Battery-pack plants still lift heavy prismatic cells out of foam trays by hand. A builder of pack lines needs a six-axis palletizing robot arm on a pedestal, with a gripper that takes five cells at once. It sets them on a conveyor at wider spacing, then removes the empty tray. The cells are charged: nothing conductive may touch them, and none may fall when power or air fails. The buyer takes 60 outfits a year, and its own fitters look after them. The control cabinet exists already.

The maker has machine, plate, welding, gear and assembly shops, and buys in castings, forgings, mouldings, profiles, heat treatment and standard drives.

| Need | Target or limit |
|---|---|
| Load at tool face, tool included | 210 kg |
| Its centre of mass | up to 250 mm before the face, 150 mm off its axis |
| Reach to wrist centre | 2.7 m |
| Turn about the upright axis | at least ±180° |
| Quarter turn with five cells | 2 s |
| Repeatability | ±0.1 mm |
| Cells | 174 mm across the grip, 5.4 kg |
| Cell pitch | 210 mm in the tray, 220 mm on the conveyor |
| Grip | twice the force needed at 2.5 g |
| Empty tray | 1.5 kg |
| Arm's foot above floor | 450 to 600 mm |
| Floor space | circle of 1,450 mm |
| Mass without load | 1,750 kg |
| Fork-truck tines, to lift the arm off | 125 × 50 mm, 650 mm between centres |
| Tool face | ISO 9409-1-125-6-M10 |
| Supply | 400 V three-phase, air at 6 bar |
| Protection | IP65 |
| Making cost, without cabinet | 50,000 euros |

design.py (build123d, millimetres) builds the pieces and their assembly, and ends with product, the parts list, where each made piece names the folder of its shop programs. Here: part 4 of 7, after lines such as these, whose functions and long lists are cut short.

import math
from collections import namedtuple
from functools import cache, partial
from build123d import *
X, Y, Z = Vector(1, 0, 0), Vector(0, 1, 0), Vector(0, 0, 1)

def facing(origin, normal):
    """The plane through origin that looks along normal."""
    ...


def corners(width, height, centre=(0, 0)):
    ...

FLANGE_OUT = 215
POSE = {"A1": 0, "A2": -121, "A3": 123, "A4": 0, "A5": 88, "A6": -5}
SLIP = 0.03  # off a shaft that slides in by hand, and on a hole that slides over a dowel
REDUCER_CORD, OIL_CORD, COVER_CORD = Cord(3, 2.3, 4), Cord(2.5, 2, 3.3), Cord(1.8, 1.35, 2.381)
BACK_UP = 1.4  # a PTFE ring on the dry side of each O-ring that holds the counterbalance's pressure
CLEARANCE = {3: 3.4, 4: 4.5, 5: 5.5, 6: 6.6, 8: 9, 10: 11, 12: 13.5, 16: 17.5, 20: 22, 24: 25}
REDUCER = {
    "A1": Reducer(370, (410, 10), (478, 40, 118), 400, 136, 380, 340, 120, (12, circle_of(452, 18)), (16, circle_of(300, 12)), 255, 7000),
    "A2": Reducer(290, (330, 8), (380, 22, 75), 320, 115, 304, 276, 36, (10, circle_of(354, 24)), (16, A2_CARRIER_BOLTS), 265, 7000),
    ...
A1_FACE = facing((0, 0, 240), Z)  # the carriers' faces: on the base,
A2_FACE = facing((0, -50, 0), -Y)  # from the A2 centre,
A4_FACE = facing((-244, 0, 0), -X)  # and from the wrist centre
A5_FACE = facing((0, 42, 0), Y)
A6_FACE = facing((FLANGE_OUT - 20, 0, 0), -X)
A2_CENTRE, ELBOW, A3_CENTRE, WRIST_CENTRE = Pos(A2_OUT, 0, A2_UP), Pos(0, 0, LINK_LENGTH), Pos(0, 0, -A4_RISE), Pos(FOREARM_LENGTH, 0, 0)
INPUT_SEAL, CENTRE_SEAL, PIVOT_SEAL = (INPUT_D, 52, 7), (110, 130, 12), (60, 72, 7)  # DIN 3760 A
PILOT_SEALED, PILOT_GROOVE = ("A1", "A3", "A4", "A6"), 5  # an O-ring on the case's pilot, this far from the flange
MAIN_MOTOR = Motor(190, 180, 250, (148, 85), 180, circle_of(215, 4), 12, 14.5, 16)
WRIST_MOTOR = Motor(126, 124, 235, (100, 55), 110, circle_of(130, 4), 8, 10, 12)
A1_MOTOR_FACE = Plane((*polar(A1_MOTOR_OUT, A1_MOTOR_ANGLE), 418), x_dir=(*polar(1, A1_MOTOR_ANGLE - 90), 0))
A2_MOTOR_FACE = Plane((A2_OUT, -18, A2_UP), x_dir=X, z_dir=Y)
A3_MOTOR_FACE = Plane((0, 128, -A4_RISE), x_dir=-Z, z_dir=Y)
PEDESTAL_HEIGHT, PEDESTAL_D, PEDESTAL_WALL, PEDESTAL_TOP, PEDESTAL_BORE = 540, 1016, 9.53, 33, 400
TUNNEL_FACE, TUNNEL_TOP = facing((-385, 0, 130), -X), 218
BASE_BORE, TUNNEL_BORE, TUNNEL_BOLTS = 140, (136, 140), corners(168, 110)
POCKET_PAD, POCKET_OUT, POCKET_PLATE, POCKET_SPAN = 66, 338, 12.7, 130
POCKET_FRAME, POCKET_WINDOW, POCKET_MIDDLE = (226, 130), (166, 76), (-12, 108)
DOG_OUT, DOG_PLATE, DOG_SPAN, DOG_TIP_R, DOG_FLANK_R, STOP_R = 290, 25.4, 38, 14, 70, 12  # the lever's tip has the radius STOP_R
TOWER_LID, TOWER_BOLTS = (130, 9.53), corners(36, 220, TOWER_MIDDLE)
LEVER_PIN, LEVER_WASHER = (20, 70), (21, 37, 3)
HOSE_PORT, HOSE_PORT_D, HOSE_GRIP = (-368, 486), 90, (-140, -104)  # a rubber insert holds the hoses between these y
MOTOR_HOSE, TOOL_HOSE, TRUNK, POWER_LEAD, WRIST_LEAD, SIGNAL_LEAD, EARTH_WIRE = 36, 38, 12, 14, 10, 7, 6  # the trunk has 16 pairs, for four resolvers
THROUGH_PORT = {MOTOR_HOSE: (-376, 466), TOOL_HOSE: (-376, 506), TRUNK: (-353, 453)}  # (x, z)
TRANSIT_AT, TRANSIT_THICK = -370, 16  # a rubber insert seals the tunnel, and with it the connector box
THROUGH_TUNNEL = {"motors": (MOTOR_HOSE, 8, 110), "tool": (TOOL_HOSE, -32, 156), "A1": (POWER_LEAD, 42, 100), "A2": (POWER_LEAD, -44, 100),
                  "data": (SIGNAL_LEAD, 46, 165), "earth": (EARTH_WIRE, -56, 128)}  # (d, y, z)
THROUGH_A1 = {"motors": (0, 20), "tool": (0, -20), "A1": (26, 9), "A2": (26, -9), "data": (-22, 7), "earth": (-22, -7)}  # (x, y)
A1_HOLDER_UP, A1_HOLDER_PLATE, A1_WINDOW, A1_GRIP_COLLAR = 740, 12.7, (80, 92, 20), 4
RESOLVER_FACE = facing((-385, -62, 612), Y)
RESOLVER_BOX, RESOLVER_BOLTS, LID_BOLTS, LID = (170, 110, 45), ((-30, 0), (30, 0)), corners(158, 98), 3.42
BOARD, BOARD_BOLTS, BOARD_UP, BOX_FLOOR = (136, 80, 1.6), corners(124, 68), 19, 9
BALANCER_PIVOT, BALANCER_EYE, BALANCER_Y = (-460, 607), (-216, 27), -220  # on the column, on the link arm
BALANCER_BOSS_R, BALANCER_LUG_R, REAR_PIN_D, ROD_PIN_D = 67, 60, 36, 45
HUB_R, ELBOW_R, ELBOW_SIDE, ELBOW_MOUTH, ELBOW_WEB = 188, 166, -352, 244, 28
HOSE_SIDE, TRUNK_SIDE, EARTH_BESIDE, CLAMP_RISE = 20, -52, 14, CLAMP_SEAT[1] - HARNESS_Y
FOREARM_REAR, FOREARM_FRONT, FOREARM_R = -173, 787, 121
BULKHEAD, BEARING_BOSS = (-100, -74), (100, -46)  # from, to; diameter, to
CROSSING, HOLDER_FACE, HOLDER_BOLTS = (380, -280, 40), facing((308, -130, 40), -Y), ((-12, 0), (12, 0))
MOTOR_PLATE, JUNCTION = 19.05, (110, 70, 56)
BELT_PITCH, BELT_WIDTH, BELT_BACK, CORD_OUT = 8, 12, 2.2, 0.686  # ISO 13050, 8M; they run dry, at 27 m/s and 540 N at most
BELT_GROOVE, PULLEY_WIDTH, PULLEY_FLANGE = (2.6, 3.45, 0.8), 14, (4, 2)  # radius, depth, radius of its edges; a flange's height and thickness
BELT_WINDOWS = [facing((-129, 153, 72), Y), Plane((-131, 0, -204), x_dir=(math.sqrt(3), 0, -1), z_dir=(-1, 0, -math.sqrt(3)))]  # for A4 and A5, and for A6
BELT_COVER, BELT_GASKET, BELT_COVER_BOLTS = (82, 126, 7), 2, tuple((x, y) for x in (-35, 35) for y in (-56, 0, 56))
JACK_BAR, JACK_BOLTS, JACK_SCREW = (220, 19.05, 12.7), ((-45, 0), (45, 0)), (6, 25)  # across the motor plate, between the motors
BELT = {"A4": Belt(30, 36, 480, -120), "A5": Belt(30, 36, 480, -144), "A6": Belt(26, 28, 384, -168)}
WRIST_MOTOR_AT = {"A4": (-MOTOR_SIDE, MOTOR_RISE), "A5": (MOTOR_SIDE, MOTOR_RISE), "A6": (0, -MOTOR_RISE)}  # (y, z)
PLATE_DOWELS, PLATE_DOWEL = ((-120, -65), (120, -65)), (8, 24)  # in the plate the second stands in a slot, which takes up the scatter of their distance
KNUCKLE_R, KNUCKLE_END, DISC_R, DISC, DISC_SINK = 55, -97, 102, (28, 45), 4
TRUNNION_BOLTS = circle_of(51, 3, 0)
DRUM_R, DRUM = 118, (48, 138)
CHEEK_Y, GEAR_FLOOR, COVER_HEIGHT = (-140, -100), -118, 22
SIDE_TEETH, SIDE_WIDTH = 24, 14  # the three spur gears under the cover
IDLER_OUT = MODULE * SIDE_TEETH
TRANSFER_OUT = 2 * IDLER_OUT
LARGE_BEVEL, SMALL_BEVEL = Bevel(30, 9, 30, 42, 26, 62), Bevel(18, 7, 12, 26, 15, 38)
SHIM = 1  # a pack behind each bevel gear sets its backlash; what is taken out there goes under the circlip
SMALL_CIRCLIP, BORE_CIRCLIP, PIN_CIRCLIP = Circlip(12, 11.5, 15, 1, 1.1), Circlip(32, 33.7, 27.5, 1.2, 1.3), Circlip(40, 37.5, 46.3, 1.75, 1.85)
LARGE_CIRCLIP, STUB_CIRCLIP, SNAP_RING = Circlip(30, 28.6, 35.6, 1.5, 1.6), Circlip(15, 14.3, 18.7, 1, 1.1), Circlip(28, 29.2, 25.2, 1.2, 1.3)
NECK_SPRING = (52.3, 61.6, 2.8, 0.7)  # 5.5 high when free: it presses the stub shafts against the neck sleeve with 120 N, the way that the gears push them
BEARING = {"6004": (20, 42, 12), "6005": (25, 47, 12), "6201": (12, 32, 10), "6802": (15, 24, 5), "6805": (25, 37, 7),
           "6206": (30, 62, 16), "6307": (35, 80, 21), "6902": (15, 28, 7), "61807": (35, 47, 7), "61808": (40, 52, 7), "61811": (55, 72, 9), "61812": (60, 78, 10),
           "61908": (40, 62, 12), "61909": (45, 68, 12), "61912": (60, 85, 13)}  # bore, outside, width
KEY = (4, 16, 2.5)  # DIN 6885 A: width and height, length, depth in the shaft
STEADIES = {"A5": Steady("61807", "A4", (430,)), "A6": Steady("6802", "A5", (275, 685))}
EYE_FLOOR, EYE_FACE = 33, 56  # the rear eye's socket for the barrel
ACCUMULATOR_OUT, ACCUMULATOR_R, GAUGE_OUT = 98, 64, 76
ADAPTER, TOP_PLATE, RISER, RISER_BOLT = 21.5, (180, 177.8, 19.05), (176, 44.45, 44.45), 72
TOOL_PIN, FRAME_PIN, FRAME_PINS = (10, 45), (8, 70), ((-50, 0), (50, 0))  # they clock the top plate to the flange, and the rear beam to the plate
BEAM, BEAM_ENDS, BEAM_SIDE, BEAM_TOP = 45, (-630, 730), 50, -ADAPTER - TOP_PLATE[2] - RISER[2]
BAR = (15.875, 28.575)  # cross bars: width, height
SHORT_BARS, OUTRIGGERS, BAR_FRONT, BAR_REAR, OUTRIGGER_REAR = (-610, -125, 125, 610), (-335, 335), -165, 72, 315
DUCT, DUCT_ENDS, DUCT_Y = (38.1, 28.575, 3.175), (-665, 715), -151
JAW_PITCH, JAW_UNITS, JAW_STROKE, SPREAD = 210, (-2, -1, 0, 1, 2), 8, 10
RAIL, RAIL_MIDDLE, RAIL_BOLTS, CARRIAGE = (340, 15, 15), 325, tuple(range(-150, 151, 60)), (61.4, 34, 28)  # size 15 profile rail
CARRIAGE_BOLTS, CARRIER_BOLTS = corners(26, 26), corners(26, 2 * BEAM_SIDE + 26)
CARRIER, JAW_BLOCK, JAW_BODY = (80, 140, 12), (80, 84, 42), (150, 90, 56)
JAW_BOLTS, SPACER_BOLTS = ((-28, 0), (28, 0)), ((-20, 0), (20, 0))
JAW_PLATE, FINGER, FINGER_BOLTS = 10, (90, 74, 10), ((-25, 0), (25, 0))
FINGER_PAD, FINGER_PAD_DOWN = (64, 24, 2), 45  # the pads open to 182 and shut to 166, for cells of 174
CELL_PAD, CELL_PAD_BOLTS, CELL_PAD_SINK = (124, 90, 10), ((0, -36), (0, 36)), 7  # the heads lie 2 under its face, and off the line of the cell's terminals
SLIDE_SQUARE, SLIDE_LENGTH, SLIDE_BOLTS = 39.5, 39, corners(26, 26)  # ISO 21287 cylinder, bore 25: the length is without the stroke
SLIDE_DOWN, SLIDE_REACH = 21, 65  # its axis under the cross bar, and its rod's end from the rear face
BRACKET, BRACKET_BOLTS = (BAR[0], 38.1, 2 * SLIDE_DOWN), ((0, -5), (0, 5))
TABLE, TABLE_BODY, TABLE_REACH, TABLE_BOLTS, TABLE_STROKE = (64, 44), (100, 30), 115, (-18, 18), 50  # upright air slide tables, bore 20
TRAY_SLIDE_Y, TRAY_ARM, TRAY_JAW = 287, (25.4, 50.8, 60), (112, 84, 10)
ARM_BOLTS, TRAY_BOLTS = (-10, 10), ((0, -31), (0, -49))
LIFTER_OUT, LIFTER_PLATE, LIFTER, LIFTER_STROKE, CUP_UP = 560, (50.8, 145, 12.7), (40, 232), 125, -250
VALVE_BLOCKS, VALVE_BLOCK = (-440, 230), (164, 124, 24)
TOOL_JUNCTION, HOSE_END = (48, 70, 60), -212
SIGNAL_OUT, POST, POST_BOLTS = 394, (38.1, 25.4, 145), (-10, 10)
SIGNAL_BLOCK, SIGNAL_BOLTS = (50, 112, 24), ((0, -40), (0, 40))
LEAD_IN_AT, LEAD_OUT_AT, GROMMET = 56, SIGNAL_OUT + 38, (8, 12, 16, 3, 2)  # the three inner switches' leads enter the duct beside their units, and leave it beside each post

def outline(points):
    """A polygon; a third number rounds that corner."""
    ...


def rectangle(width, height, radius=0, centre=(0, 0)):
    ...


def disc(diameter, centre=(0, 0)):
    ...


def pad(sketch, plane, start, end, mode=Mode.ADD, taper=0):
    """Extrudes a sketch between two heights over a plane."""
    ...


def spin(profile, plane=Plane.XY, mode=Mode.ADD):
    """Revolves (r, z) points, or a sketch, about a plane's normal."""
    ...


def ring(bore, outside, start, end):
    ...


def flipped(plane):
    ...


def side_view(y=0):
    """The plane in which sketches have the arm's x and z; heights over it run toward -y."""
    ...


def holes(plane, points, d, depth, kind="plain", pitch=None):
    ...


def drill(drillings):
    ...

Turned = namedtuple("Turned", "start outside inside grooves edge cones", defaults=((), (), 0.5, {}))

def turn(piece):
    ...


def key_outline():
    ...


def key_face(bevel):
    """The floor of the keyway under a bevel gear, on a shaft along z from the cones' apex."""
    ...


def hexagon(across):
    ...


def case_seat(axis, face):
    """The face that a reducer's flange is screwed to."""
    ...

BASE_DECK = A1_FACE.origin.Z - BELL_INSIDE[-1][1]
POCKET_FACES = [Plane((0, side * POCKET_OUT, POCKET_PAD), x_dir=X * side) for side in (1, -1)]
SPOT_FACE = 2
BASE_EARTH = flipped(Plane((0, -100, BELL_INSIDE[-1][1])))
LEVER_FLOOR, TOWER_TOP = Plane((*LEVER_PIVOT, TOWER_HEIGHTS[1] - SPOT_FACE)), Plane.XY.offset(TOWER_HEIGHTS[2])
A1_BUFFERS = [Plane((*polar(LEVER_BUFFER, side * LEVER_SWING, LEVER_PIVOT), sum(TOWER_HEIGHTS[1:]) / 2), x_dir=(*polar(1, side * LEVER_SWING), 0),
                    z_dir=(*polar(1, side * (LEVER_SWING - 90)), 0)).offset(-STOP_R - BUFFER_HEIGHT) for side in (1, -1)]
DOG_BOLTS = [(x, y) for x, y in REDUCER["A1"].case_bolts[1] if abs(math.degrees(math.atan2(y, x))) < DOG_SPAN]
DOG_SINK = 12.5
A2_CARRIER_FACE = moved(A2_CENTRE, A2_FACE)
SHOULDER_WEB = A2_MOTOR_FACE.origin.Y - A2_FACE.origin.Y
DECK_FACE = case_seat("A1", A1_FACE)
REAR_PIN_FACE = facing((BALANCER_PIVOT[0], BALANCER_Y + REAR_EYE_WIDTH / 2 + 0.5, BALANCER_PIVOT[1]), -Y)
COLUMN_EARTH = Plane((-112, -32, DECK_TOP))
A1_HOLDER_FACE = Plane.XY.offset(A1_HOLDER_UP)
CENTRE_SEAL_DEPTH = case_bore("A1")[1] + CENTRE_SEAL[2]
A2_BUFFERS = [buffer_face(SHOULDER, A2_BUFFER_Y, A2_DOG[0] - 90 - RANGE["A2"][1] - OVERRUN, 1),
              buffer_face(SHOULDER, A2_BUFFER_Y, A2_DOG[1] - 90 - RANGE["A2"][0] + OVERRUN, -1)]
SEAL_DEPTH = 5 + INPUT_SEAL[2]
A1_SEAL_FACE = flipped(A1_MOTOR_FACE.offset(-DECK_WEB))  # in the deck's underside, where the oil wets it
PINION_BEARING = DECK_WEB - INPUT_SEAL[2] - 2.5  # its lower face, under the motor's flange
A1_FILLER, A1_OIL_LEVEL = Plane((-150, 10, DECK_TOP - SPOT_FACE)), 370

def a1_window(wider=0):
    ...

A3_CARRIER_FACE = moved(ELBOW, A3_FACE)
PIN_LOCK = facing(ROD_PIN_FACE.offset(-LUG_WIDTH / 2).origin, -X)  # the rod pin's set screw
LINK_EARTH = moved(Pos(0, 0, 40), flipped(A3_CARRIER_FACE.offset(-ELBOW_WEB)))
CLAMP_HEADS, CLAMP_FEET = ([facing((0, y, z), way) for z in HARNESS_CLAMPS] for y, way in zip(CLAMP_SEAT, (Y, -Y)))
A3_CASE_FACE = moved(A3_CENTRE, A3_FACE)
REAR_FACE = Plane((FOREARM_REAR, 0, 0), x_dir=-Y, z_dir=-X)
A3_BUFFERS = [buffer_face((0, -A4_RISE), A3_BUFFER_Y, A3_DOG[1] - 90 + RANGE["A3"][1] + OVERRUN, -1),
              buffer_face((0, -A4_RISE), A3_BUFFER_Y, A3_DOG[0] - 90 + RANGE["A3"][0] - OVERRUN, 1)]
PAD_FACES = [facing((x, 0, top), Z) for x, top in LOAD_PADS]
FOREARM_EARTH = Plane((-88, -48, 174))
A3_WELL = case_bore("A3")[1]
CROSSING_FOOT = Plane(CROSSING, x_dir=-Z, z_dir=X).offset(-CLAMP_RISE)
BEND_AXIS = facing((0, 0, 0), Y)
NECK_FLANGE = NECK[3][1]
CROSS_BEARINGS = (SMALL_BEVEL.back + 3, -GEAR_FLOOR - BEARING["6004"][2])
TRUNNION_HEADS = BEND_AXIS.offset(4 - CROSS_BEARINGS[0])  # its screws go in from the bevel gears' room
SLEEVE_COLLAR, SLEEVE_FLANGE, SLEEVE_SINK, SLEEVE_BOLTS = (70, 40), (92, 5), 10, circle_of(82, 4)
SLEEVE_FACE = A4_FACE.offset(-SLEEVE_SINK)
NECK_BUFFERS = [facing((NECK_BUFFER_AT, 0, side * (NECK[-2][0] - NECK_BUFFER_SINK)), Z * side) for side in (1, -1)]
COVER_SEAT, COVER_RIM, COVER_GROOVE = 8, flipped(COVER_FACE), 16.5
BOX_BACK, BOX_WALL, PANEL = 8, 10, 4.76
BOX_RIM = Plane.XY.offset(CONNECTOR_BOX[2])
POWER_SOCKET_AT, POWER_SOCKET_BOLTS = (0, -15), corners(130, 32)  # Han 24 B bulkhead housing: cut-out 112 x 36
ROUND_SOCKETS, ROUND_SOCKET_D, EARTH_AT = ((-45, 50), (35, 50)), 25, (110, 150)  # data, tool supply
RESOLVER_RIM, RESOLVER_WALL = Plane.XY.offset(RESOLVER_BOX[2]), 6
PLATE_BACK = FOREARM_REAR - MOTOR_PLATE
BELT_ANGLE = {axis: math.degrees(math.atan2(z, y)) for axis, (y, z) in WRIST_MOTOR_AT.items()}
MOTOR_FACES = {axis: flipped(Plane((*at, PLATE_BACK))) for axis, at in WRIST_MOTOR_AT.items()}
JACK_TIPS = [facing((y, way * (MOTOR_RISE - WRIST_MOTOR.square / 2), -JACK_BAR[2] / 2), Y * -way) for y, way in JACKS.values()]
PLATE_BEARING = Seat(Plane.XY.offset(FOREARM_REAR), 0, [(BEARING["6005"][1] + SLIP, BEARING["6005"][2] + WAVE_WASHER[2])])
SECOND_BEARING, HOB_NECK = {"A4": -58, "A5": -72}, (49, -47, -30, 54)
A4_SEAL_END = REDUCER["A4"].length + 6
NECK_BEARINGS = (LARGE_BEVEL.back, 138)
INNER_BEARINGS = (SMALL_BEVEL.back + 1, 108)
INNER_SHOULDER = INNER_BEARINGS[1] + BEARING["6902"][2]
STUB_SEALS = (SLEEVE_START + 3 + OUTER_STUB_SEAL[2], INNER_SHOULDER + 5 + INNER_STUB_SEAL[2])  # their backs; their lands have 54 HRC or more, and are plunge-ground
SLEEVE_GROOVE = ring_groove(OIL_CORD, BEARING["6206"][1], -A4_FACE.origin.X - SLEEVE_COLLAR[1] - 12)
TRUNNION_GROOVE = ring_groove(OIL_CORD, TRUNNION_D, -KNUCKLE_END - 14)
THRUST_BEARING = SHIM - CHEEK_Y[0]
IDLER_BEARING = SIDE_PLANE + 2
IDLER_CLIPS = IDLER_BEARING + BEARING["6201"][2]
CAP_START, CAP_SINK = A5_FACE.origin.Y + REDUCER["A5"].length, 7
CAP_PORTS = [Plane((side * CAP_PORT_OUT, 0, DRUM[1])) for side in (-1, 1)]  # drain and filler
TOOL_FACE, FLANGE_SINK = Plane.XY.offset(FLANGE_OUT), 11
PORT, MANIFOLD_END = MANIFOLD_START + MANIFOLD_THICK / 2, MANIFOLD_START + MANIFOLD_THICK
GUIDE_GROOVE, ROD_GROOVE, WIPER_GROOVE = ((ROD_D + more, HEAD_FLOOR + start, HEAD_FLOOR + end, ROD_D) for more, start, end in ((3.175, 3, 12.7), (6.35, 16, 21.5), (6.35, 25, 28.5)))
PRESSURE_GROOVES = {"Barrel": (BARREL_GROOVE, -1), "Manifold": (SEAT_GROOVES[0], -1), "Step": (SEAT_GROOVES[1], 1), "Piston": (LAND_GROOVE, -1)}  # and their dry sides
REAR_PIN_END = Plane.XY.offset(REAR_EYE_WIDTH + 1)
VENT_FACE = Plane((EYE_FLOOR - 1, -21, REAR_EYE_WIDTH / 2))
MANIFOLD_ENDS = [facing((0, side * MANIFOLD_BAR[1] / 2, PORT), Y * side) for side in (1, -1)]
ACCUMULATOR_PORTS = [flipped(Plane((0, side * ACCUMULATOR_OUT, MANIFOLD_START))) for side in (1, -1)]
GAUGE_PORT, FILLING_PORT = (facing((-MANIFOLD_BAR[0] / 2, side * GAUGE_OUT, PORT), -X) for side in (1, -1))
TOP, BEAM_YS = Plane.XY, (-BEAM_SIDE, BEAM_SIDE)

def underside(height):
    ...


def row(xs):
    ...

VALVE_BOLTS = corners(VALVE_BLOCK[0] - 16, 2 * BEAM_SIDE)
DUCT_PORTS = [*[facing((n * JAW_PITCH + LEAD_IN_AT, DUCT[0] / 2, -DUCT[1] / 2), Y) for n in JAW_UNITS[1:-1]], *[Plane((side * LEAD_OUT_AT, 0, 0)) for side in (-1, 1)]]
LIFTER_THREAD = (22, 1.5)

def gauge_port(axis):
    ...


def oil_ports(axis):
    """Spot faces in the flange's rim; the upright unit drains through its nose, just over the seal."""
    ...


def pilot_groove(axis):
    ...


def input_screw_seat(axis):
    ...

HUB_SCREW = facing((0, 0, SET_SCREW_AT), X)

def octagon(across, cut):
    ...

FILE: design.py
def make_breather():
    level = A1_OIL_LEVEL - A1_FILLER.origin.Z
    with BuildPart() as breather:
        turn(Turned(level - 10, [(4, -9), (12, 0), (10, 10), (18, 20)], grooves=[(3, level - 0.5, level + 0.5, 5)]))
        pad(hexagon(17), Plane.XY, 0, 6)
        pad(disc(1.5, (3.5, 0)), Plane.XY, -9, 9, Mode.SUBTRACT)  # the air's way to under the cap; its valve is left out
        pad(disc(1.5, (0, 8)), Plane.YZ, 3, 6, Mode.SUBTRACT)
    return breather.part


def make_bursting_disc():
    with BuildPart() as plug:
        turn(Turned(-9, [(12, 0), (16, 18)], [(5, 4), (8, 18)]))
        pad(hexagon(19) - disc(12), Plane.XY, 0, 10)
        pad(disc(10), Plane.XY, 4, 4.5)
    return plug.part


def make_transit():
    with BuildPart() as transit:
        with BuildSketch(Plane.YZ.offset(TRANSIT_AT)):
            add(rectangle(*[side + 3 for side in TUNNEL_BORE], 31.5, (0, TUNNEL_FACE.origin.Z)))
            for d, *at in THROUGH_TUNNEL.values():
                add(disc(d, at), mode=Mode.SUBTRACT)
        extrude(amount=TRANSIT_THICK / 2, both=True)
    return transit.part


CLAMP_THREAD = holes(flipped(Plane.XY), [(0, 0)], 8, 13, "tap")


def make_harness_clamp():
    """Its two halves and their liners are drawn as one"""
    with BuildPart() as clamp:
        with BuildSketch(Plane.XZ):
            add(rectangle(110, 50, 12, (-9, CLAMP_RISE)))
            for d, x in ((TOOL_HOSE, HOSE_SIDE), (TOOL_HOSE, -HOSE_SIDE), (TRUNK, TRUNK_SIDE)):
                add(disc(d + 0.5, (x, CLAMP_RISE)), mode=Mode.SUBTRACT)
            add(disc(EARTH_WIRE + 0.5, (TRUNK_SIDE, CLAMP_RISE - EARTH_BESIDE)), mode=Mode.SUBTRACT)
        extrude(amount=11, both=True)
        pad(disc(20), Plane.XY, 0, 9)
        drill(CLAMP_THREAD)
    return clamp.part


def make_lock_nut(thread, outside, height):
    with BuildPart() as nut:
        turn(Turned(0, [(outside, height)], [(thread, height)], edge=1))
        with BuildSketch():
            with PolarLocations(outside / 2, 4):
                Rectangle(7, 8)
        extrude(amount=height, mode=Mode.SUBTRACT)
    return nut.part


def make_grommet():
    inside, hole, flange, panel, lip = GROMMET
    with BuildPart() as grommet:
        with Locations((0, 0, lip / 2), (0, 0, -panel - lip / 2)):
            Cylinder(flange / 2, lip)
        fillet(grommet.edges(), 0.4 * lip)
        pad(disc(hole), TOP, -panel, 0)
        pad(disc(inside), TOP, -panel - lip, lip, Mode.SUBTRACT)
        fillet(grommet.edges().filter_by(GeomType.CIRCLE).filter_by(lambda edge: abs(edge.radius - inside / 2) < 0.01), 0.2 * lip)
    return grommet.part


def make_hose_grip():
    with BuildPart() as grip:
        pad(disc(HOSE_PORT_D + 3, HOSE_PORT), side_view(), -HOSE_GRIP[1], -HOSE_GRIP[0])
        for d, at in THROUGH_PORT.items():
            pad(disc(d + 0.5, at), side_view(), -HOSE_GRIP[1], -HOSE_GRIP[0], Mode.SUBTRACT)
    return grip.part


def make_a1_harness_grip():
    """The holder's window squeezes it onto the cables and keeps it from turning, and its collar bears their weight; drawn free."""
    with BuildPart() as grip:
        pad(a1_window(1.5), Plane.XY, 0, A1_HOLDER_PLATE)
        pad(a1_window(6), Plane.XY, A1_HOLDER_PLATE, A1_HOLDER_PLATE + A1_GRIP_COLLAR)
        for name, at in THROUGH_A1.items():
            pad(disc(THROUGH_TUNNEL[name][0], at), Plane.XY, 0, A1_HOLDER_PLATE + A1_GRIP_COLLAR, Mode.SUBTRACT)
    return grip.part


def make_key():
    with BuildPart() as key:
        pad(key_outline(), Plane.XY, 0, KEY[0])
    return key.part


def make_studded(head, height, thread, length, key=0):
    """A round fitting on a threaded stud: buffer, plug, cartridge, socket or gland."""
    with BuildPart() as fitting:
        turn(Turned(-length, [(thread, 0), (head, height)]))
        if key:
            pad(hexagon(key), Plane.XY, height - 5, height, Mode.SUBTRACT)
    return fitting.part


def make_nut(thread, across, height):
    with BuildPart() as nut:
        pad(hexagon(across), Plane.XY, 0, height)
        pad(disc(thread), Plane.XY, 0, height, Mode.SUBTRACT)
    return nut.part


def make_gland():
    with BuildPart() as gland:
        turn(Turned(-7, [(12, 0), (14, 18)]))
        pad(hexagon(15), Plane.XY, 0, 5)
        pad(disc(7.4), Plane.XY, -7, 18, Mode.SUBTRACT)
    return gland.part


STANDOFF_THREAD = holes(Plane.XY.offset(BOARD_UP - BOX_FLOOR), [(0, 0)], 3, 6, "tap")


def make_standoff():
    with BuildPart() as standoff:
        pad(hexagon(5.5), Plane.XY, 0, BOARD_UP - BOX_FLOOR)
        pad(disc(3), Plane.XY, -5, 0)
        drill(STANDOFF_THREAD)
    return standoff.part


def make_power_socket():
    with BuildPart() as socket:
        pad(rectangle(140, 44, 4), Plane.XY, 0, 5)
        pad(rectangle(120, 43, 5), Plane.XY, 5, 29)
        pad(rectangle(104, 34, 2), Plane.XY, -14, 0)
        pad(rectangle(111, 34, 3), Plane.XY, 16, 29, Mode.SUBTRACT)
        drill(holes(Plane.XY.offset(5), POWER_SOCKET_BOLTS, CLEARANCE[4], 5, "flat"))
    return socket.part


def make_accumulator():
    with BuildPart() as accumulator:
        spin([(0, -12), (9, -12), (9, 0), (18, 0), (18, 18), (48, 30, 30), (ACCUMULATOR_R, 66, 70), (ACCUMULATOR_R, 118, 70), (48, 156, 30), (14, 168), (14, 180), (0, 180)])
        pad(hexagon(41), Plane.XY, 2, 15)
    return accumulator.part


def make_gauge():
    with BuildPart() as gauge:
        turn(Turned(-11, [(12, 0), (18, 32), (63, 58)], [(0, 56), (57, 58)]))
    return gauge.part


CLAMP_UP = 38


def make_hose_clamp():
    """A split ring with its two screws, on a foot."""
    with BuildPart() as clamp:
        turn(Turned(-15, [(8, 0), (28, 14)]))
        spin([(*p, 3) for p in ring(TOOL_HOSE + 4, 68, -16, 16)], facing((0, 0, CLAMP_UP), X))
        for side in (-1, 1):
            pad(disc(13, (0, side * 31)), Plane.XY, CLAMP_UP - 12, CLAMP_UP + 16)
    return clamp.part


SOCKET_BACK, SOCKET_SIDE = -JUNCTION[0] / 2 - 3, JUNCTION[1] / 2 + 3
JUNCTION_SOCKETS = {  # the cable's diameter, and the socket's mouth
    "motors": (MOTOR_HOSE, facing((-SOCKET_BACK, 9, 32), X)), "trunk": (TRUNK, facing((-SOCKET_BACK, -22, 40), X)),
    "A3 power": (POWER_LEAD, facing((35, SOCKET_SIDE, 32), Y)), "A3 resolver": (SIGNAL_LEAD, facing((0, SOCKET_SIDE, 40), Y)),
    "A4 power": (WRIST_LEAD, facing((SOCKET_BACK, -16, 40), -X)), "A4 resolver": (SIGNAL_LEAD, facing((-38, -SOCKET_SIDE, 40), -Y)),
    "A5 power": (WRIST_LEAD, facing((-35, SOCKET_SIDE, 40), Y)), "A5 resolver": (SIGNAL_LEAD, facing((SOCKET_BACK, 16, 40), -X)),
    "A6 power": (WRIST_LEAD, facing((SOCKET_BACK, -18, 18), -X)), "A6 resolver": (SIGNAL_LEAD, facing((SOCKET_BACK, 18, 18), -X))}


def make_junction(size, bolts, thread, sockets=()):
    """A branch of the harness on a foot, with a keyed socket for each plug."""
    with BuildPart() as junction:
        pad(rectangle(min(size[0], 40), 2 * bolts[1][1] + 22, 6), Plane.XY, 0, 10)
        pad(rectangle(*size[:2], 8), Plane.XY, 2, size[2])
        for d, mouth in sockets:
            pad(disc(d + 6) - disc(d + 1) - rectangle(6, 2, 0, (d / 2 + 2, 0)), mouth, -4, 0)
        drill(holes(Plane.XY.offset(10), bolts, CLEARANCE[thread], 10, "flat"))
    return junction.part


# ---------------------------------------------------------------- bought: the gripper's guides, cylinders and blocks
RAIL_SINK, FITTING = 5.3, 8  # a push-in fitting with its flow control stands out by so much
CARRIAGE_THREADS = holes(underside(CARRIAGE[2]), CARRIAGE_BOLTS, 4, 5, "tap")
JAW_BODY_THREADS = holes(TOP, JAW_BOLTS, 6, 13, "tap") + holes(underside(JAW_BODY[2]), CELL_PAD_BOLTS, 5, 9, "tap")
JAW_PISTON, SLIDE_PISTON, TABLE_PISTON, LIFTER_PISTON = (25, 12), (25, 10), (20, 10), (25, 12)  # bore, rod
JAW_RODS, TABLE_RODS = ((-24, -18), (24, -38)), ((-16, 0), (16, 0))  # (y, z)
# A closing spring on each rod pushes its piston inward: with 175 N when the jaws are open, and with 110 on a cell. It is drawn as one sleeve, for open jaws
JAW_SPRING, JAW_SPRING_ROOM = (13.5, 18.5, 24), 19  # bore, outside, length; diameter of its room
JAW_FACE = facing((JAW_BODY[0] / 2 + JAW_STROKE + JAW_PLATE, 0, -36), X)
JAW_THREADS = holes(JAW_FACE, FINGER_BOLTS, 5, 8, "tap")
JAW_PORTS = [facing((x, JAW_BODY[1] / 2 + FITTING, -12), Y) for x in (-8, 8)]
SWITCH, SWITCH_END = (26, 4, 5), facing((13, 2 - JAW_BODY[1] / 2, -JAW_BODY[2] / 2), X)
SLIDE_AXIS = facing((0, 0, 0), X)
SLIDE_THREADS = holes(flipped(SLIDE_AXIS), SLIDE_BOLTS, 5, 10, "tap")
SLIDE_ROD_THREAD = holes(SLIDE_AXIS.offset(SLIDE_REACH), [(0, 0)], 6, 12, "tap")
TABLE_FACE = SLIDE_AXIS.offset(TABLE_REACH)
TABLE_BODY_THREADS, TABLE_THREADS = holes(flipped(SLIDE_AXIS), row(TABLE_BOLTS), 6, 13, "tap"), holes(TABLE_FACE, row(ARM_BOLTS), 6, 12, "tap")
TABLE_PORTS, TABLE_SENSOR = [facing((x, -TABLE[0] / 2 - FITTING, 0), -Y) for x in (68, 56)], facing((38, -TABLE[0] / 2 - 2, 0), -Y)
LIFTER_PORTS = [facing((0, LIFTER[0] / 2 + FITTING, z), Y) for z in (16, LIFTER[1] - 16)]
LIFTER_SENSOR = Plane((0, LIFTER[0] / 2, LIFTER[1] - 50), x_dir=Z, z_dir=Y)
CUP_THREAD = holes(underside(BEAM_TOP + LIFTER_PLATE[2] - CUP_UP), [(0, 0)], 6, 10, "tap")
CUP_PORT = facing((0, 8 + FITTING, -5), Y)


def fittings(mouths):
    for mouth in mouths:
        pad(disc(8), mouth, 0, -FITTING - 2)


def sensor(mouth):
    """A position sensor in its groove; its lead leaves at the mouth."""
    pad(rectangle(SWITCH[0], SWITCH[2]), mouth, 0, -SWITCH[1])

def piston_profile(piston, start, end, reach, play=0):
    """(r, z) round a piston and its rod, or round their room."""
    bore_r, rod_r = (d / 2 + play for d in piston)
    return [(0, start), (bore_r, start), (bore_r, end), (rod_r, end), (rod_r, reach), (0, reach)]


def make_rail():
    with BuildPart() as rail:
        pad(rectangle(*RAIL[:2]), TOP, -RAIL[2], 0)
        for side in (-1, 1):
            pad(rectangle(RAIL[0], 4, 0, (0, side * RAIL[1] / 2)), TOP, -11, -6, Mode.SUBTRACT)
        drill(holes(underside(RAIL[2]), row(RAIL_BOLTS), 7.5, RAIL_SINK, "flat") + holes(TOP, row(RAIL_BOLTS), CLEARANCE[4], RAIL[2]))
    return rail.part


def make_carriage():
    flank = ((7.55, 0), (7.55, -6.05), (5.55, -6.05), (5.55, -10.95), (7.55, -10.95), (7.55, -15.05))
    with BuildPart() as carriage:
        pad(rectangle(*CARRIAGE[:2], 2), TOP, -CARRIAGE[2], -4.3)
        pad(outline([*flank, *[(-y, z) for y, z in flank[::-1]]]), Plane.YZ, -CARRIAGE[0], CARRIAGE[0], Mode.SUBTRACT)
        drill(CARRIAGE_THREADS)
    return carriage.part


def make_jaw_body():
    length, width, height = JAW_BODY
    with BuildPart() as body:
        pad(rectangle(width, height, 5, (0, -height / 2)), Plane.YZ, -length / 2, length / 2)
        for side in (-1, 1):  # grooves for the jaw switches
            pad(rectangle(2 * SWITCH[1], SWITCH[2], 0, (side * width / 2, -height / 2)), Plane.YZ, -length / 2, length / 2, Mode.SUBTRACT)
        drill(JAW_BODY_THREADS)
        for side in (-1, 1):
            for y, z in JAW_RODS:
                spin(piston_profile(JAW_PISTON, 30 - JAW_STROKE, 40, length, 0.05), facing((0, side * y, z), X * side), Mode.SUBTRACT)
                spin(ring(0, JAW_SPRING_ROOM, 39, 40 + JAW_SPRING[2]), facing((0, side * y, z), X * side), Mode.SUBTRACT)
        fittings(JAW_PORTS)
    return body.part


def make_jaw():
    with BuildPart() as jaw:
        pad(rectangle(JAW_BODY[1], JAW_BODY[2] - 4, 4, (0, -JAW_BODY[2] / 2)), Plane.YZ, JAW_FACE.origin.X - JAW_PLATE, JAW_FACE.origin.X)
        for y, z in JAW_RODS:
            spin(piston_profile(JAW_PISTON, 30, 40, JAW_FACE.origin.X - 1), facing((0, y, z), X))
        drill(JAW_THREADS)
    return jaw.part


def make_jaw_switch():
    with BuildPart() as switch:
        pad(rectangle(*SWITCH[1:]), SWITCH_END, -SWITCH[0], 0)
    return switch.part


def slide_ports(stroke):
    return [facing((x, 0, -SLIDE_SQUARE / 2 - FITTING), -Z) for x in (6, SLIDE_LENGTH + stroke - 6)]


SLIDE_SENSOR = facing((SLIDE_LENGTH / 2, 10, -SLIDE_SQUARE / 2 - 2), -Z)


def make_slide_body(stroke):
    """A compact cylinder, from its rear face."""
    with BuildPart() as body:
        pad(rectangle(SLIDE_SQUARE, SLIDE_SQUARE, 3), SLIDE_AXIS, 0, SLIDE_LENGTH + stroke)
        fittings(slide_ports(stroke))
        sensor(SLIDE_SENSOR)
        spin(piston_profile(SLIDE_PISTON, 12, 22 + stroke, SLIDE_REACH, SLIP), SLIDE_AXIS, Mode.SUBTRACT)
        drill(SLIDE_THREADS)
    return body.part


def make_slide_rod():
    with BuildPart() as rod:
        spin(piston_profile(SLIDE_PISTON, 12, 22, SLIDE_REACH), SLIDE_AXIS)
        drill(SLIDE_ROD_THREAD)
    return rod.part


def make_table_body():
    """From its rear face, by which it hangs."""
    with BuildPart() as body:
        pad(rectangle(TABLE[0], TABLE_BODY[1], 3), SLIDE_AXIS, 0, TABLE_BODY[0])
        fittings(TABLE_PORTS)
        sensor(TABLE_SENSOR)
        for y, z in TABLE_RODS:
            spin(piston_profile(TABLE_PISTON, 24, 34 + TABLE_STROKE, TABLE_REACH, SLIP), facing((0, y, z), X), Mode.SUBTRACT)
        drill(TABLE_BODY_THREADS)
    return body.part


def make_table():
    (width, height), front, top = TABLE, TABLE_BODY[0] + 2, TABLE_BODY[1] / 2
    with BuildPart() as table:
        pad(outline([(2, -top - 0.1), (2, top - height), (TABLE_REACH, top - height), (TABLE_REACH, top - 2), (front, top - 2), (front, -top - 0.1)]), side_view(), -width / 2, width / 2)
        for y, z in TABLE_RODS:
            spin(piston_profile(TABLE_PISTON, 24, 34, TABLE_REACH - 1), facing((0, y, z), X))
        drill(TABLE_THREADS)
    return table.part


def make_lifter_body():
    square, height = LIFTER
    with BuildPart() as body:
        pad(octagon(square - 4, 8), Plane.XY, 0, height)
        for z in (0, height - 28):
            pad(rectangle(square, square, 4), Plane.XY, z, z + 28)
        for at in corners(square - 7, square - 7):  # tie rods
            pad(disc(5, at), Plane.XY, 28, height - 28)
        pad(disc(LIFTER_THREAD[0]), Plane.XY, -LIFTER_PLATE[2], 0)
        fittings(LIFTER_PORTS)
        sensor(LIFTER_SENSOR)
        spin(piston_profile(LIFTER_PISTON, 70 + LIFTER_STROKE, 50, -20, SLIP), mode=Mode.SUBTRACT)
    return body.part


def make_lifter_rod():
    with BuildPart() as rod:
        spin(piston_profile(LIFTER_PISTON, 70 + LIFTER_STROKE, 50 + LIFTER_STROKE, CUP_THREAD[0].at.Z))
        drill(CUP_THREAD)
    return rod.part


def make_cup():
    with BuildPart() as cup:
        spin([(0, 8), (3, 8), (3, 0), (8, 0), (8, -10), (14, -13), (9, -17), (15, -23), (13, -23), (0, -17)])
        fittings([CUP_PORT])
    return cup.part


VALVES, VALVE_TOP, FEED_UP = tuple(range(-56, 57, 16)), 76, 39
VALVE_PORTS = [[facing((x, VALVE_BLOCK[1] / 2 + FITTING, z), Y) for z in (6.5, 17.5)] for x in VALVES]
VALVE_INPUTS = [facing((x, VALVE_BLOCK[1] / 2, VALVE_BLOCK[2] + 8), Y) for x in VALVES]


def make_valve_block():
    length, width, height = VALVE_BLOCK
    with BuildPart() as block:
        pad(rectangle(length, width, 3), TOP, 0, height)
        with BuildSketch(TOP.offset(height)):
            with Locations(*row(VALVES)):
                Rectangle(14, width - 10)
        extrude(amount=VALVE_TOP - height)
        with BuildSketch(TOP.offset(VALVE_TOP)):  # coils
            with Locations(*[(x, y) for x in VALVES for y in (-38, 38)]):
                Rectangle(12, 30)
        extrude(amount=18)
        for side in (-1, 1):  # end plates, for air and bus
            pad(rectangle(16, 76, 3, (side * (length / 2 - 8), 0)), TOP, height, VALVE_TOP - 16)
        fittings([*VALVE_INPUTS, *[mouth for pair in VALVE_PORTS for mouth in pair]])
        drill(holes(TOP.offset(height), VALVE_BOLTS, CLEARANCE[6], height, "flat"))
    return block.part


def make_signal_block():
    face = TOP.offset(SIGNAL_BLOCK[2])
    with BuildPart() as block:
        pad(rectangle(*SIGNAL_BLOCK[:2], 4), TOP, 0, SIGNAL_BLOCK[2])
        drill(holes(face, [(x, y) for x in (-13, 13) for y in range(-42, 43, 21)], 9, 8, "flat") + holes(face, SIGNAL_BOLTS, CLEARANCE[5], SIGNAL_BLOCK[2], "flat"))
    return block.part


# ---------------------------------------------------------------- where the links and their fittings stand
BASE_AT = Pos(0, 0, PEDESTAL_HEIGHT) * Rot(0, 0, -90)
COLUMN_AT = BASE_AT * Rot(0, 0, -POSE["A1"])
LINK_AT = COLUMN_AT * A2_CENTRE * Rot(0, POSE["A2"] + 90, 0)
FOREARM_AT = LINK_AT * ELBOW * Rot(0, POSE["A3"] - 90, 0) * A3_CENTRE.inverse()
WRIST_AT = FOREARM_AT * WRIST_CENTRE * Rot(POSE["A4"], 0, 0)
FORK_AT = WRIST_AT * Rot(0, POSE["A5"], 0)
FLANGE_AT = FORK_AT * Rot(POSE["A6"], 0, 0)
GRIPPER_AT = FLANGE_AT * facing((FLANGE_OUT, 0, 0), -X).location
FORWARD, BACKWARD, LEFTWARD, RIGHTWARD = (facing((0, 0, 0), way).location for way in (X, -X, Y, -Y))


def up(z):
    return Pos(0, 0, z)


def at_points(frame, plane, points):
    return [frame * plane.location * Pos(*p) for p in points]


def meshing(angle, teeth, towards, mate):
    """How far the mate of a gear is turned, so that a gap meets each tooth."""
    return towards + 180 + (towards - angle) * teeth / mate + 180 / mate


CARRIER_AT = {"A1": BASE_AT * A1_FACE.location, "A2": COLUMN_AT * A2_CARRIER_FACE.location, "A3": LINK_AT * A3_CARRIER_FACE.location,
              "A4": WRIST_AT * A4_FACE.location, "A5": WRIST_AT * A5_FACE.location, "A6": FLANGE_AT * A6_FACE.location}
CASE_AT = {"A1": COLUMN_AT * A1_FACE.location, "A2": LINK_AT * A2_FACE.location, "A3": FOREARM_AT * A3_CASE_FACE.location,
           "A4": FOREARM_AT * WRIST_CENTRE * A4_FACE.location, "A5": FORK_AT * A5_FACE.location, "A6": FORK_AT * A6_FACE.location}
SHAFTS_AT = FOREARM_AT * FORWARD
MAIN_AXES, WRIST_AXES = ("A1", "A2", "A3"), ("A4", "A5", "A6")
PULLEY_AT = {axis: SHAFTS_AT * Pos(*at) for axis, at in WRIST_MOTOR_AT.items()}
BELT_AT = {axis: SHAFTS_AT * up(belt.plane + (PULLEY_WIDTH - BELT_WIDTH) / 2) * Rot(0, 0, BELT_ANGLE[axis]) for axis, belt in BELT.items()}
MOTOR_AT = {"A1": COLUMN_AT * A1_MOTOR_FACE.location, "A2": COLUMN_AT * A2_MOTOR_FACE.location, "A3": FOREARM_AT * A3_MOTOR_FACE.location,
            **{axis: SHAFTS_AT * MOTOR_FACES[axis].location * Rot(0, 0, clocked) for axis, clocked in zip(WRIST_AXES, (90, 180, 0))}}
ROTOR_AT = {**MOTOR_AT, **{axis: PULLEY_AT[axis] * flipped(Plane.XY.offset(PLATE_BACK)).location for axis in WRIST_AXES}}
CROSS_TURN = 180 / SMALL_BEVEL.teeth
NECK_AT = WRIST_AT * BACKWARD
CROSS_AT = WRIST_AT * RIGHTWARD * Rot(0, 0, CROSS_TURN)
IDLER_TURN = meshing(CROSS_TURN + POSE["A5"], SIDE_TEETH, 0, SIDE_TEETH)
TRANSFER_TURN = meshing(IDLER_TURN, SIDE_TEETH, 0, SIDE_TEETH)
IDLER_AT = FORK_AT * RIGHTWARD * Pos(IDLER_OUT, 0) * Rot(0, 0, IDLER_TURN)
TRANSFER_AT = FORK_AT * RIGHTWARD * Pos(TRANSFER_OUT, 0) * Rot(0, 0, TRANSFER_TURN)
A5_INPUT_AT = WRIST_AT * LEFTWARD * Rot(0, 0, 180 / LARGE_BEVEL.teeth)
A6_INPUT_AT = FORK_AT * Pos(TRANSFER_OUT, 0, 0) * FORWARD * Rot(0, 0, CROSS_TURN - TRANSFER_TURN)
LARGE_BEVELS, SMALL_BEVELS = [NECK_AT, A5_INPUT_AT], [NECK_AT, CROSS_AT, TRANSFER_AT, A6_INPUT_AT]
BEARINGS = {  # place, the inner ring's body, the outer ring's body
    "6307": [(MOTOR_AT["A1"] * up(-PINION_BEARING), "A1 rotor", "column")],
    "61912": [(SHAFTS_AT * up(BULKHEAD[0]), "A4 shaft", "forearm")],
    "61811": [(SHAFTS_AT * up(SECOND_BEARING["A4"]), "A4 shaft", "forearm")],
    "61909": [(SHAFTS_AT * up(BELT["A4"].plane), "A5 shaft", "A4 shaft")],
    "61808": [(SHAFTS_AT * up(SECOND_BEARING["A5"]), "A5 shaft", "A4 shaft")],
    "6805": [(SHAFTS_AT * up(BELT["A5"].plane), "A6 shaft", "A5 shaft")],
    "6005": [(SHAFTS_AT * up(FOREARM_REAR - BEARING["6005"][2]), "A6 shaft", "forearm")],
    **{steady.bearing: [(SHAFTS_AT * up(z), f"{axis} shaft", f"{steady.tube} shaft") for z in steady.places] for axis, steady in STEADIES.items()},
    "6206": [(NECK_AT * up(NECK_BEARINGS[0]), "A5 shaft", "wrist")],
    "61908": [(NECK_AT * up(NECK_BEARINGS[1]), "A5 shaft", "wrist")],
    "6902": [(NECK_AT * up(INNER_BEARINGS[1]), "A6 shaft", "A5 shaft")],
    "61812": [(CROSS_AT * up(-GEAR_FLOOR - BEARING["61812"][2]), "wrist", "fork")],
    "6004": [(at * up(z), *bodies) for at, *bodies in ((CROSS_AT, "cross shaft", "wrist"), (TRANSFER_AT, "transfer shaft", "fork")) for z in CROSS_BEARINGS],
    "6201": [(IDLER_AT * up(IDLER_BEARING), "fork", "idler"), (CROSS_AT * up(THRUST_BEARING), "cross shaft", "fork"), (TRANSFER_AT * up(THRUST_BEARING), "transfer shaft", "fork")]}
PLUGS_AT = {axis: [CASE_AT[axis] * port.location for port in oil_ports(axis)] for axis in REDUCER}
PLUGS_AT["A5"] += [FORK_AT * LEFTWARD * port.location for port in CAP_PORTS]
LEVER_AT, DOG_AT = BASE_AT * LEVER_FLOOR.offset(LEVER_WASHER[2]).location, CASE_AT["A1"] * up(REDUCER["A1"].flange[1] - DOG_PLATE)

POCKETS_AT = [BASE_AT * face.location for face in POCKET_FACES]
POCKET_FRAMES = [Plane((x + POCKET_PLATE / 2, 0, POCKET_PLATE), x_dir=Y, z_dir=X).offset(-POCKET_PLATE).location for x in (-POCKET_SPAN / 2, POCKET_SPAN / 2)]
POCKET_ROOF = Pos(0, POCKET_MIDDLE[0], POCKET_PLATE + POCKET_MIDDLE[1] + POCKET_WINDOW[1] / 2)
BOX_AT = BASE_AT * Plane(TUNNEL_FACE.origin, x_dir=-Y, z_dir=-X).location
PANEL_FACE = BOX_RIM.offset(PANEL)
RESOLVER_AT, A1_HOLDER_AT = COLUMN_AT * RESOLVER_FACE.location, COLUMN_AT * A1_HOLDER_FACE.location
JUNCTION_AT, JACK_BAR_AT, HOLDER_AT = FOREARM_AT * PAD_FACES[0].location, SHAFTS_AT * up(PLATE_BACK), FOREARM_AT * HOLDER_FACE.location

REAR_PIVOT = (COLUMN_AT * Pos(BALANCER_PIVOT[0], BALANCER_Y, BALANCER_PIVOT[1])).position
ROD_PIVOT = (LINK_AT * Pos(BALANCER_EYE[0], BALANCER_Y, BALANCER_EYE[1])).position
BARREL_AT, ROD_AT = (Plane(pivot, x_dir=ROD_PIVOT - REAR_PIVOT, z_dir=(ROD_PIVOT - REAR_PIVOT).cross(Plane(COLUMN_AT).y_dir)).location for pivot in (REAR_PIVOT, ROD_PIVOT))
CYLINDER_AT = BARREL_AT * FORWARD
RETAINER_AT = COLUMN_AT * REAR_PIN_FACE.location * REAR_PIN_END.location

BEAMS_AT = [GRIPPER_AT * Pos(0, y, BEAM_TOP) for y in BEAM_YS]
BARS_AT, OUTRIGGERS_AT = ([GRIPPER_AT * Pos(x, 0, BEAM_TOP + BAR[1]) for x in xs] for xs in (SHORT_BARS, OUTRIGGERS))
RAILS_AT = [beam * Pos(side * RAIL_MIDDLE, 0, -BEAM) for beam in BEAMS_AT for side in (-1, 1)]
UNIT_AT = {n: GRIPPER_AT * Pos(n * JAW_PITCH, 0, BEAM_TOP - BEAM - CARRIAGE[2]) for n in JAW_UNITS}
OUTWARD = {n: Rot(0, 0, 180 * (n < 0)) for n in JAW_UNITS}
SLIDING = [n for n in JAW_UNITS if n]
JAW_BODY_AT = {n: at * up(-CARRIER[2] - JAW_BLOCK[2]) for n, at in UNIT_AT.items()}
JAWS = [(n, side) for n in JAW_UNITS for side in ("right", "left")]
JAW_AT = {(n, side): JAW_BODY_AT[n] * Rot(0, 0, 180 * (side == "left")) for n, side in JAWS}
BRACKET_AT = {n: GRIPPER_AT * OUTWARD[n] * Pos(SHORT_BARS[2] + (abs(n) - 1) * JAW_PITCH, 0, BEAM_TOP) for n in SLIDING}
PITCH_SLIDE_AT = {n: at * Pos(BRACKET[0] / 2, 0, -SLIDE_DOWN) for n, at in BRACKET_AT.items()}
SHORT_SLIDES, LONG_SLIDES = ([PITCH_SLIDE_AT[side * n] for side in (-1, 1)] for n in (1, 2))
TRAY_SLIDES_AT = [GRIPPER_AT * Pos(x, TRAY_SLIDE_Y, BEAM_TOP) * Rot(0, 90, 0) for x in OUTRIGGERS]
TRAY_ARMS_AT = [GRIPPER_AT * Pos(x, TRAY_SLIDE_Y, BEAM_TOP - TABLE_REACH) for x in OUTRIGGERS]
LIFTERS_AT = [GRIPPER_AT * Pos(side * LIFTER_OUT, 0, BEAM_TOP + LIFTER_PLATE[2]) for side in (-1, 1)]
CUPS_AT = [at * Pos(CUP_THREAD[0].at) for at in LIFTERS_AT]
TOOL_JUNCTION_AT, DUCT_AT = GRIPPER_AT * Pos(HOSE_END, 0, BEAM_TOP), GRIPPER_AT * Pos(0, DUCT_Y, BEAM_TOP)
VALVES_AT = [GRIPPER_AT * Pos(x, 0, BEAM_TOP) for x in VALVE_BLOCKS]
POSTS_AT = [DUCT_AT * Pos(side * SIGNAL_OUT, 0, POST[2]) for side in (-1, 1)]

CASE_BODY = dict(zip(REDUCER, ("column", "link arm", "forearm", "forearm", "fork", "fork")))
CARRIER_BODY = dict(zip(REDUCER, ("base", "column", "link arm", "wrist", "wrist", "gripper")))
MOTOR_BODY = dict(zip(REDUCER, ("column", "column", "forearm", "forearm", "forearm", "forearm")))
UNIT_BODY = {n: f"unit {n + 3}" if n else "gripper" for n in JAW_UNITS}
JAW_BODIES = {(n, side): f"jaw {n + 3} {side}" for n, side in JAWS}

SEALED_FACE = up(REDUCER_CORD.depth - REDUCER_CORD.d / 2)
EARTHS_AT = {"panel": BOX_AT * PANEL_FACE.location * Pos(*EARTH_AT), "base": BASE_AT * BASE_EARTH.location, "column": COLUMN_AT * COLUMN_EARTH.location,
             "link arm": LINK_AT * LINK_EARTH.location, "forearm": FOREARM_AT * FOREARM_EARTH.location}
ON_LARGE_BEVELS = list(zip(LARGE_BEVELS, ("A5 shaft", "A5 input")))
ON_SMALL_BEVELS = list(zip(SMALL_BEVELS, ("A6 shaft", "cross shaft", "transfer shaft", "A6 input")))
GEAR_SCREW, PIN_SCREW, WASHER = (4, 4), (8, 20), (8.4, 16, 1.6)


def in_groove(frame, groove):
    return frame * up((groove[1] + groove[2]) / 2)


def backed(name, frame, body):
    """An O-ring and its back-up ring, side by side in their groove."""
    groove, dry = PRESSURE_GROOVES[name]
    return {f"{name} O-ring": [(in_groove(frame, groove) * up(-dry * BACK_UP / 2), body)],
            f"{name} back-up ring": [(frame * up(groove[1] if dry < 0 else groove[2] - BACK_UP), body)]}


FITTED = {  # seals, shims, clips and the like: the place and the body of each copy
    "Earth stud": [(at, "base" if body == "panel" else body) for body, at in EARTHS_AT.items()],
    "Earth nut": [(EARTHS_AT["panel"] * underside(PANEL).location, "base")],
    "Panel seal": [(BOX_AT * BOX_RIM.location, "base")],
    "Lid seal": [(RESOLVER_AT * RESOLVER_RIM.location, "column")],
    "Cover seal": [(FORK_AT * COVER_RIM.location, "fork")],
    "Bonded seal M6": [(at, "column") for at in at_points(RESOLVER_AT, TOP.offset(BOX_FLOOR), RESOLVER_BOLTS)],
    "Bonded seal M8": [(ROTOR_AT[axis] * input_screw_seat(axis).location, f"{axis} rotor") for axis in MAIN_AXES],
    "Bonded seal M12": [(CYLINDER_AT * GAUGE_PORT.location, "balancer")],
    "Bonded seal M18": [(CYLINDER_AT * port.location, "balancer") for port in ACCUMULATOR_PORTS],
    "Gauge cartridge": [(CASE_AT[axis] * gauge_port(axis).location, CASE_BODY[axis]) for axis in REDUCER],
    "Oil plug": [*[(at, CASE_BODY[axis]) for axis in REDUCER for at in PLUGS_AT[axis]], (CYLINDER_AT * MANIFOLD_ENDS[0].location, "balancer")],
    "Breather": [(COLUMN_AT * A1_FILLER.location, "column")],
    "Bursting disc": [(CYLINDER_AT * MANIFOLD_ENDS[1].location, "balancer")],
    "Buffer": [(at * face.location, body) for at, faces, body in ((COLUMN_AT, A2_BUFFERS, "column"), (FOREARM_AT, A3_BUFFERS, "forearm"), (BASE_AT, A1_BUFFERS, "base")) for face in faces],
    "Neck buffer": [(WRIST_AT * face.location, "wrist") for face in NECK_BUFFERS],
    "Long belt": [(BELT_AT[axis], "forearm") for axis in ("A4", "A5")],
    "Short belt": [(BELT_AT["A6"], "forearm")],
    "Plate dowel": [(at, "forearm") for at in at_points(FOREARM_AT, REAR_FACE.offset(-PLATE_DOWEL[1] / 2), PLATE_DOWELS)],
    "Jack screw": [(JACK_BAR_AT * tip.offset(JACK_SCREW[1]).location, "forearm") for tip in JACK_TIPS],
    **{name: [(FOREARM_AT * face.offset(height).location, "forearm") for face in BELT_WINDOWS] for name, height in (("Belt cover gasket", 0), ("Belt cover", BELT_GASKET))},
    "Frame dowel": [(at, "gripper") for at in at_points(BEAMS_AT[1], TOP.offset((RISER[2] - FRAME_PIN[1]) / 2), FRAME_PINS)],
    "Harness clamp": [*[(LINK_AT * foot.location, "link arm") for foot in CLAMP_FEET], (FOREARM_AT * CROSSING_FOOT.location, "forearm")],
    "A4 input seal": [(CARRIER_AT["A4"] * up(1), "wrist"), (CASE_AT["A4"] * underside(-A4_SEAL_END).location, "forearm")],
    "Outer stub seal": [(NECK_AT * underside(-STUB_SEALS[0]).location, "wrist")],
    "Inner stub seal": [(NECK_AT * underside(-STUB_SEALS[1]).location, "A5 shaft")],
    "Needle bearing": [(NECK_AT * up(INNER_BEARINGS[0]), "A5 shaft")],
    "Stub circlip": [(NECK_AT * up(INNER_BEARINGS[1] - STUB_CIRCLIP.thickness), "A6 shaft")],
    "Snap ring": [(NECK_AT * up(INNER_SHOULDER), "A5 shaft")],
    "Sleeve O-ring": [(in_groove(NECK_AT, SLEEVE_GROOVE), "wrist")],
    "Trunnion O-ring": [(in_groove(CROSS_AT, TRUNNION_GROOVE), "wrist")],
    "Input seal": [(COLUMN_AT * A1_SEAL_FACE.offset(-INPUT_SEAL[2]).location, "column"), (MOTOR_AT["A2"] * underside(SEAL_DEPTH - INPUT_SEAL[2]).location, "column"),
                   (FOREARM_AT * case_seat("A3", A3_CASE_FACE).offset(-A3_WELL - INPUT_SEAL[2]).location, "forearm")],
    "Centre seal": [(COLUMN_AT * DECK_FACE.offset(-CENTRE_SEAL_DEPTH).location, "column")],

    "Pivot seal": [(FORK_AT * RIGHTWARD * up(-CHEEK_Y[1]), "fork")],
    "Hose grip": [(COLUMN_AT, "column")],
    **{name: [(A1_HOLDER_AT, "column")] for name in ("A1 harness holder", "A1 harness grip")},
    **{f"{axis} case O-ring": [(in_groove(CASE_AT[axis], pilot_groove(axis)), CASE_BODY[axis])] for axis in PILOT_SEALED},
    **{f"{size} face O-ring": [(CARRIER_AT[axis] * SEALED_FACE, CARRIER_BODY[axis]) for axis in axes] for size, axes in (("Small", ("A2", "A3", "A6")), ("Large", ("A4", "A5")))},
    "Cap O-ring": [(FORK_AT * LEFTWARD * up(CAP_START) * SEALED_FACE.inverse(), "fork")],
    "Large shim": [(at * up(LARGE_BEVEL.back - SHIM), body) for at, body in ON_LARGE_BEVELS],
    "Gear set screw": [(NECK_AT * HUB_SCREW.offset(key_face(LARGE_BEVEL).origin.X + KEY[0] + GEAR_SCREW[1]).location, "A5 shaft")],
    "Large circlip": [(A5_INPUT_AT * up(LARGE_BEVEL.front - LARGE_CIRCLIP.thickness), "A5 input")],
    "Small shim": [*[(at * up(SMALL_BEVEL.back - SHIM), body) for at, body in ON_SMALL_BEVELS], *[(at * up(THRUST_BEARING - SHIM), body) for at, body in ON_SMALL_BEVELS[1:3]]],
    "Small circlip": [*[(at * up(SMALL_BEVEL.front - SMALL_CIRCLIP.thickness), body) for at, body in ON_SMALL_BEVELS], (IDLER_AT * up(IDLER_CLIPS), "fork")],
    "Bore circlip": [(IDLER_AT * up(IDLER_CLIPS), "idler")],
    **{f"{axis} steady jacket": [(at, tube) for at, _, tube in BEARINGS[steady.bearing]] for axis, steady in STEADIES.items()},
    "Wave washer": [(SHAFTS_AT * up(FOREARM_REAR - PLATE_BEARING.bores[0][1]), "forearm")],
    "Neck wave washer": [(NECK_AT * up(NECK_BEARINGS[0] - NECK_SPRING[2]), "wrist")],
    **backed("Barrel", CYLINDER_AT, "balancer"), **backed("Piston", ROD_AT * FORWARD, "balancer rod"),
    **backed("Manifold", CYLINDER_AT, "balancer"), **backed("Step", CYLINDER_AT, "balancer"),
    "Guide ring": [(CYLINDER_AT * up(GUIDE_GROOVE[1] + 0.1), "balancer")],
    "Rod wiper": [(CYLINDER_AT * up(WIPER_GROOVE[1] + 0.3), "balancer")],
    "Lock nut": [(CYLINDER_AT * up(MANIFOLD_END), "balancer")],
    "Barrel nut": [(CYLINDER_AT * up(EYE_FACE), "balancer")],
    "Filling coupling": [(CYLINDER_AT * FILLING_PORT.location, "balancer")],
    "Vent filter": [(BARREL_AT * RIGHTWARD * VENT_FACE.location, "balancer")],
    "Pin set screw": [(LINK_AT * PIN_LOCK.offset((ROD_PIN_D - SLIP) / 2 + PIN_SCREW[1]).location, "link arm")],
    "Beam washer": [(at, "gripper") for beam in BEAMS_AT for at in at_points(beam, underside(BEAM), row((-RISER_BOLT, RISER_BOLT)))],
    "Grommet": [(DUCT_AT * port.location, "gripper") for port in DUCT_PORTS],
    "Jaw switch": [(at, UNIT_BODY[n]) for n, at in JAW_BODY_AT.items()],
    "Jaw spring": [(at * facing((0, side * y, z), X * side).offset(40).location, UNIT_BODY[n]) for n, at in JAW_BODY_AT.items() for side in (1, -1) for y, z in JAW_RODS],
    "Finger pad": [(JAW_AT[jaw] * JAW_FACE.location * Pos(0, -FINGER_PAD_DOWN, -FINGER_PAD[2]), body) for jaw, body in JAW_BODIES.items()]}

# Each set of cap screws: thread, length, body, and the places of their heads.
# Those of the reducers are class 12.9. All screws, and the counterbalance's threads, are fitted with locking compound.
Screws = namedtuple("Screws", "thread length body places")


def case_screws(axis, length):
    thread, points = REDUCER[axis].case_bolts[0], [p for p in REDUCER[axis].case_bolts[1] if p not in DOG_BOLTS]
    return Screws(thread, length, CASE_BODY[axis], at_points(CASE_AT[axis], flipped(Plane.XY.offset(REDUCER[axis].flange[1])), points))


def carrier_screws(axis, length, grip):
    thread, points = REDUCER[axis].carrier_bolts
    return Screws(thread, length, CARRIER_BODY[axis], at_points(CARRIER_AT[axis], underside(grip), points))


def on_each(frames, plane, points):
    return [place for frame in frames for place in at_points(frame, plane, points)]


SCREWS = {
    **{f"{axis} case": case_screws(axis, length) for axis, length in (("A1", 100), ("A2", 70), ("A3", 60), ("A4", 50), ("A6", 35))},
    "A5 case": Screws(6, 30, "fork", at_points(FORK_AT, BEND_AXIS.offset(DRUM[1] - CAP_SINK), REDUCER["A5"].case_bolts[1])),
    "stop dog": Screws(12, 110, "column", at_points(DOG_AT, underside(-DOG_SINK), DOG_BOLTS)),
    "stop lid": Screws(8, 20, "base", at_points(BASE_AT, TOWER_TOP.offset(TOWER_LID[1]), TOWER_BOLTS)),
    "harness clamps": Screws(8, 35, "link arm", [LINK_AT * face.location for face in CLAMP_HEADS]),
    "trunnion": Screws(4, 12, "wrist", at_points(WRIST_AT, TRUNNION_HEADS, TRUNNION_BOLTS)),
    "neck sleeve": Screws(4, 12, "wrist", at_points(WRIST_AT, SLEEVE_FACE.offset(SLEEVE_FLANGE[1]), SLEEVE_BOLTS)),
    "A1 carrier": carrier_screws("A1", 50, BASE_DECK - SPOT_FACE),
    "A2 carrier": carrier_screws("A2", 55, SHOULDER_WEB),
    "A3 carrier": carrier_screws("A3", 50, ELBOW_WEB - SPOT_FACE),
    "A4 carrier": carrier_screws("A4", 40, NECK_FLANGE),
    "A5 carrier": carrier_screws("A5", 20, A5_FACE.origin.Y - DISC[0] - DISC_SINK),
    "A6 carrier": carrier_screws("A6", 25, FLANGE_OUT - FLANGE_SINK - A6_FACE.origin.X),
    **{f"{axis} motor": Screws(12, 35, MOTOR_BODY[axis], at_points(MOTOR_AT[axis], TOP.offset(MAIN_MOTOR.flange), MAIN_MOTOR.bolts)) for axis in MAIN_AXES},
    **{f"{axis} motor": Screws(8, 25, "forearm", at_points(MOTOR_AT[axis], TOP.offset(WRIST_MOTOR.flange), WRIST_MOTOR.bolts)) for axis in WRIST_AXES},
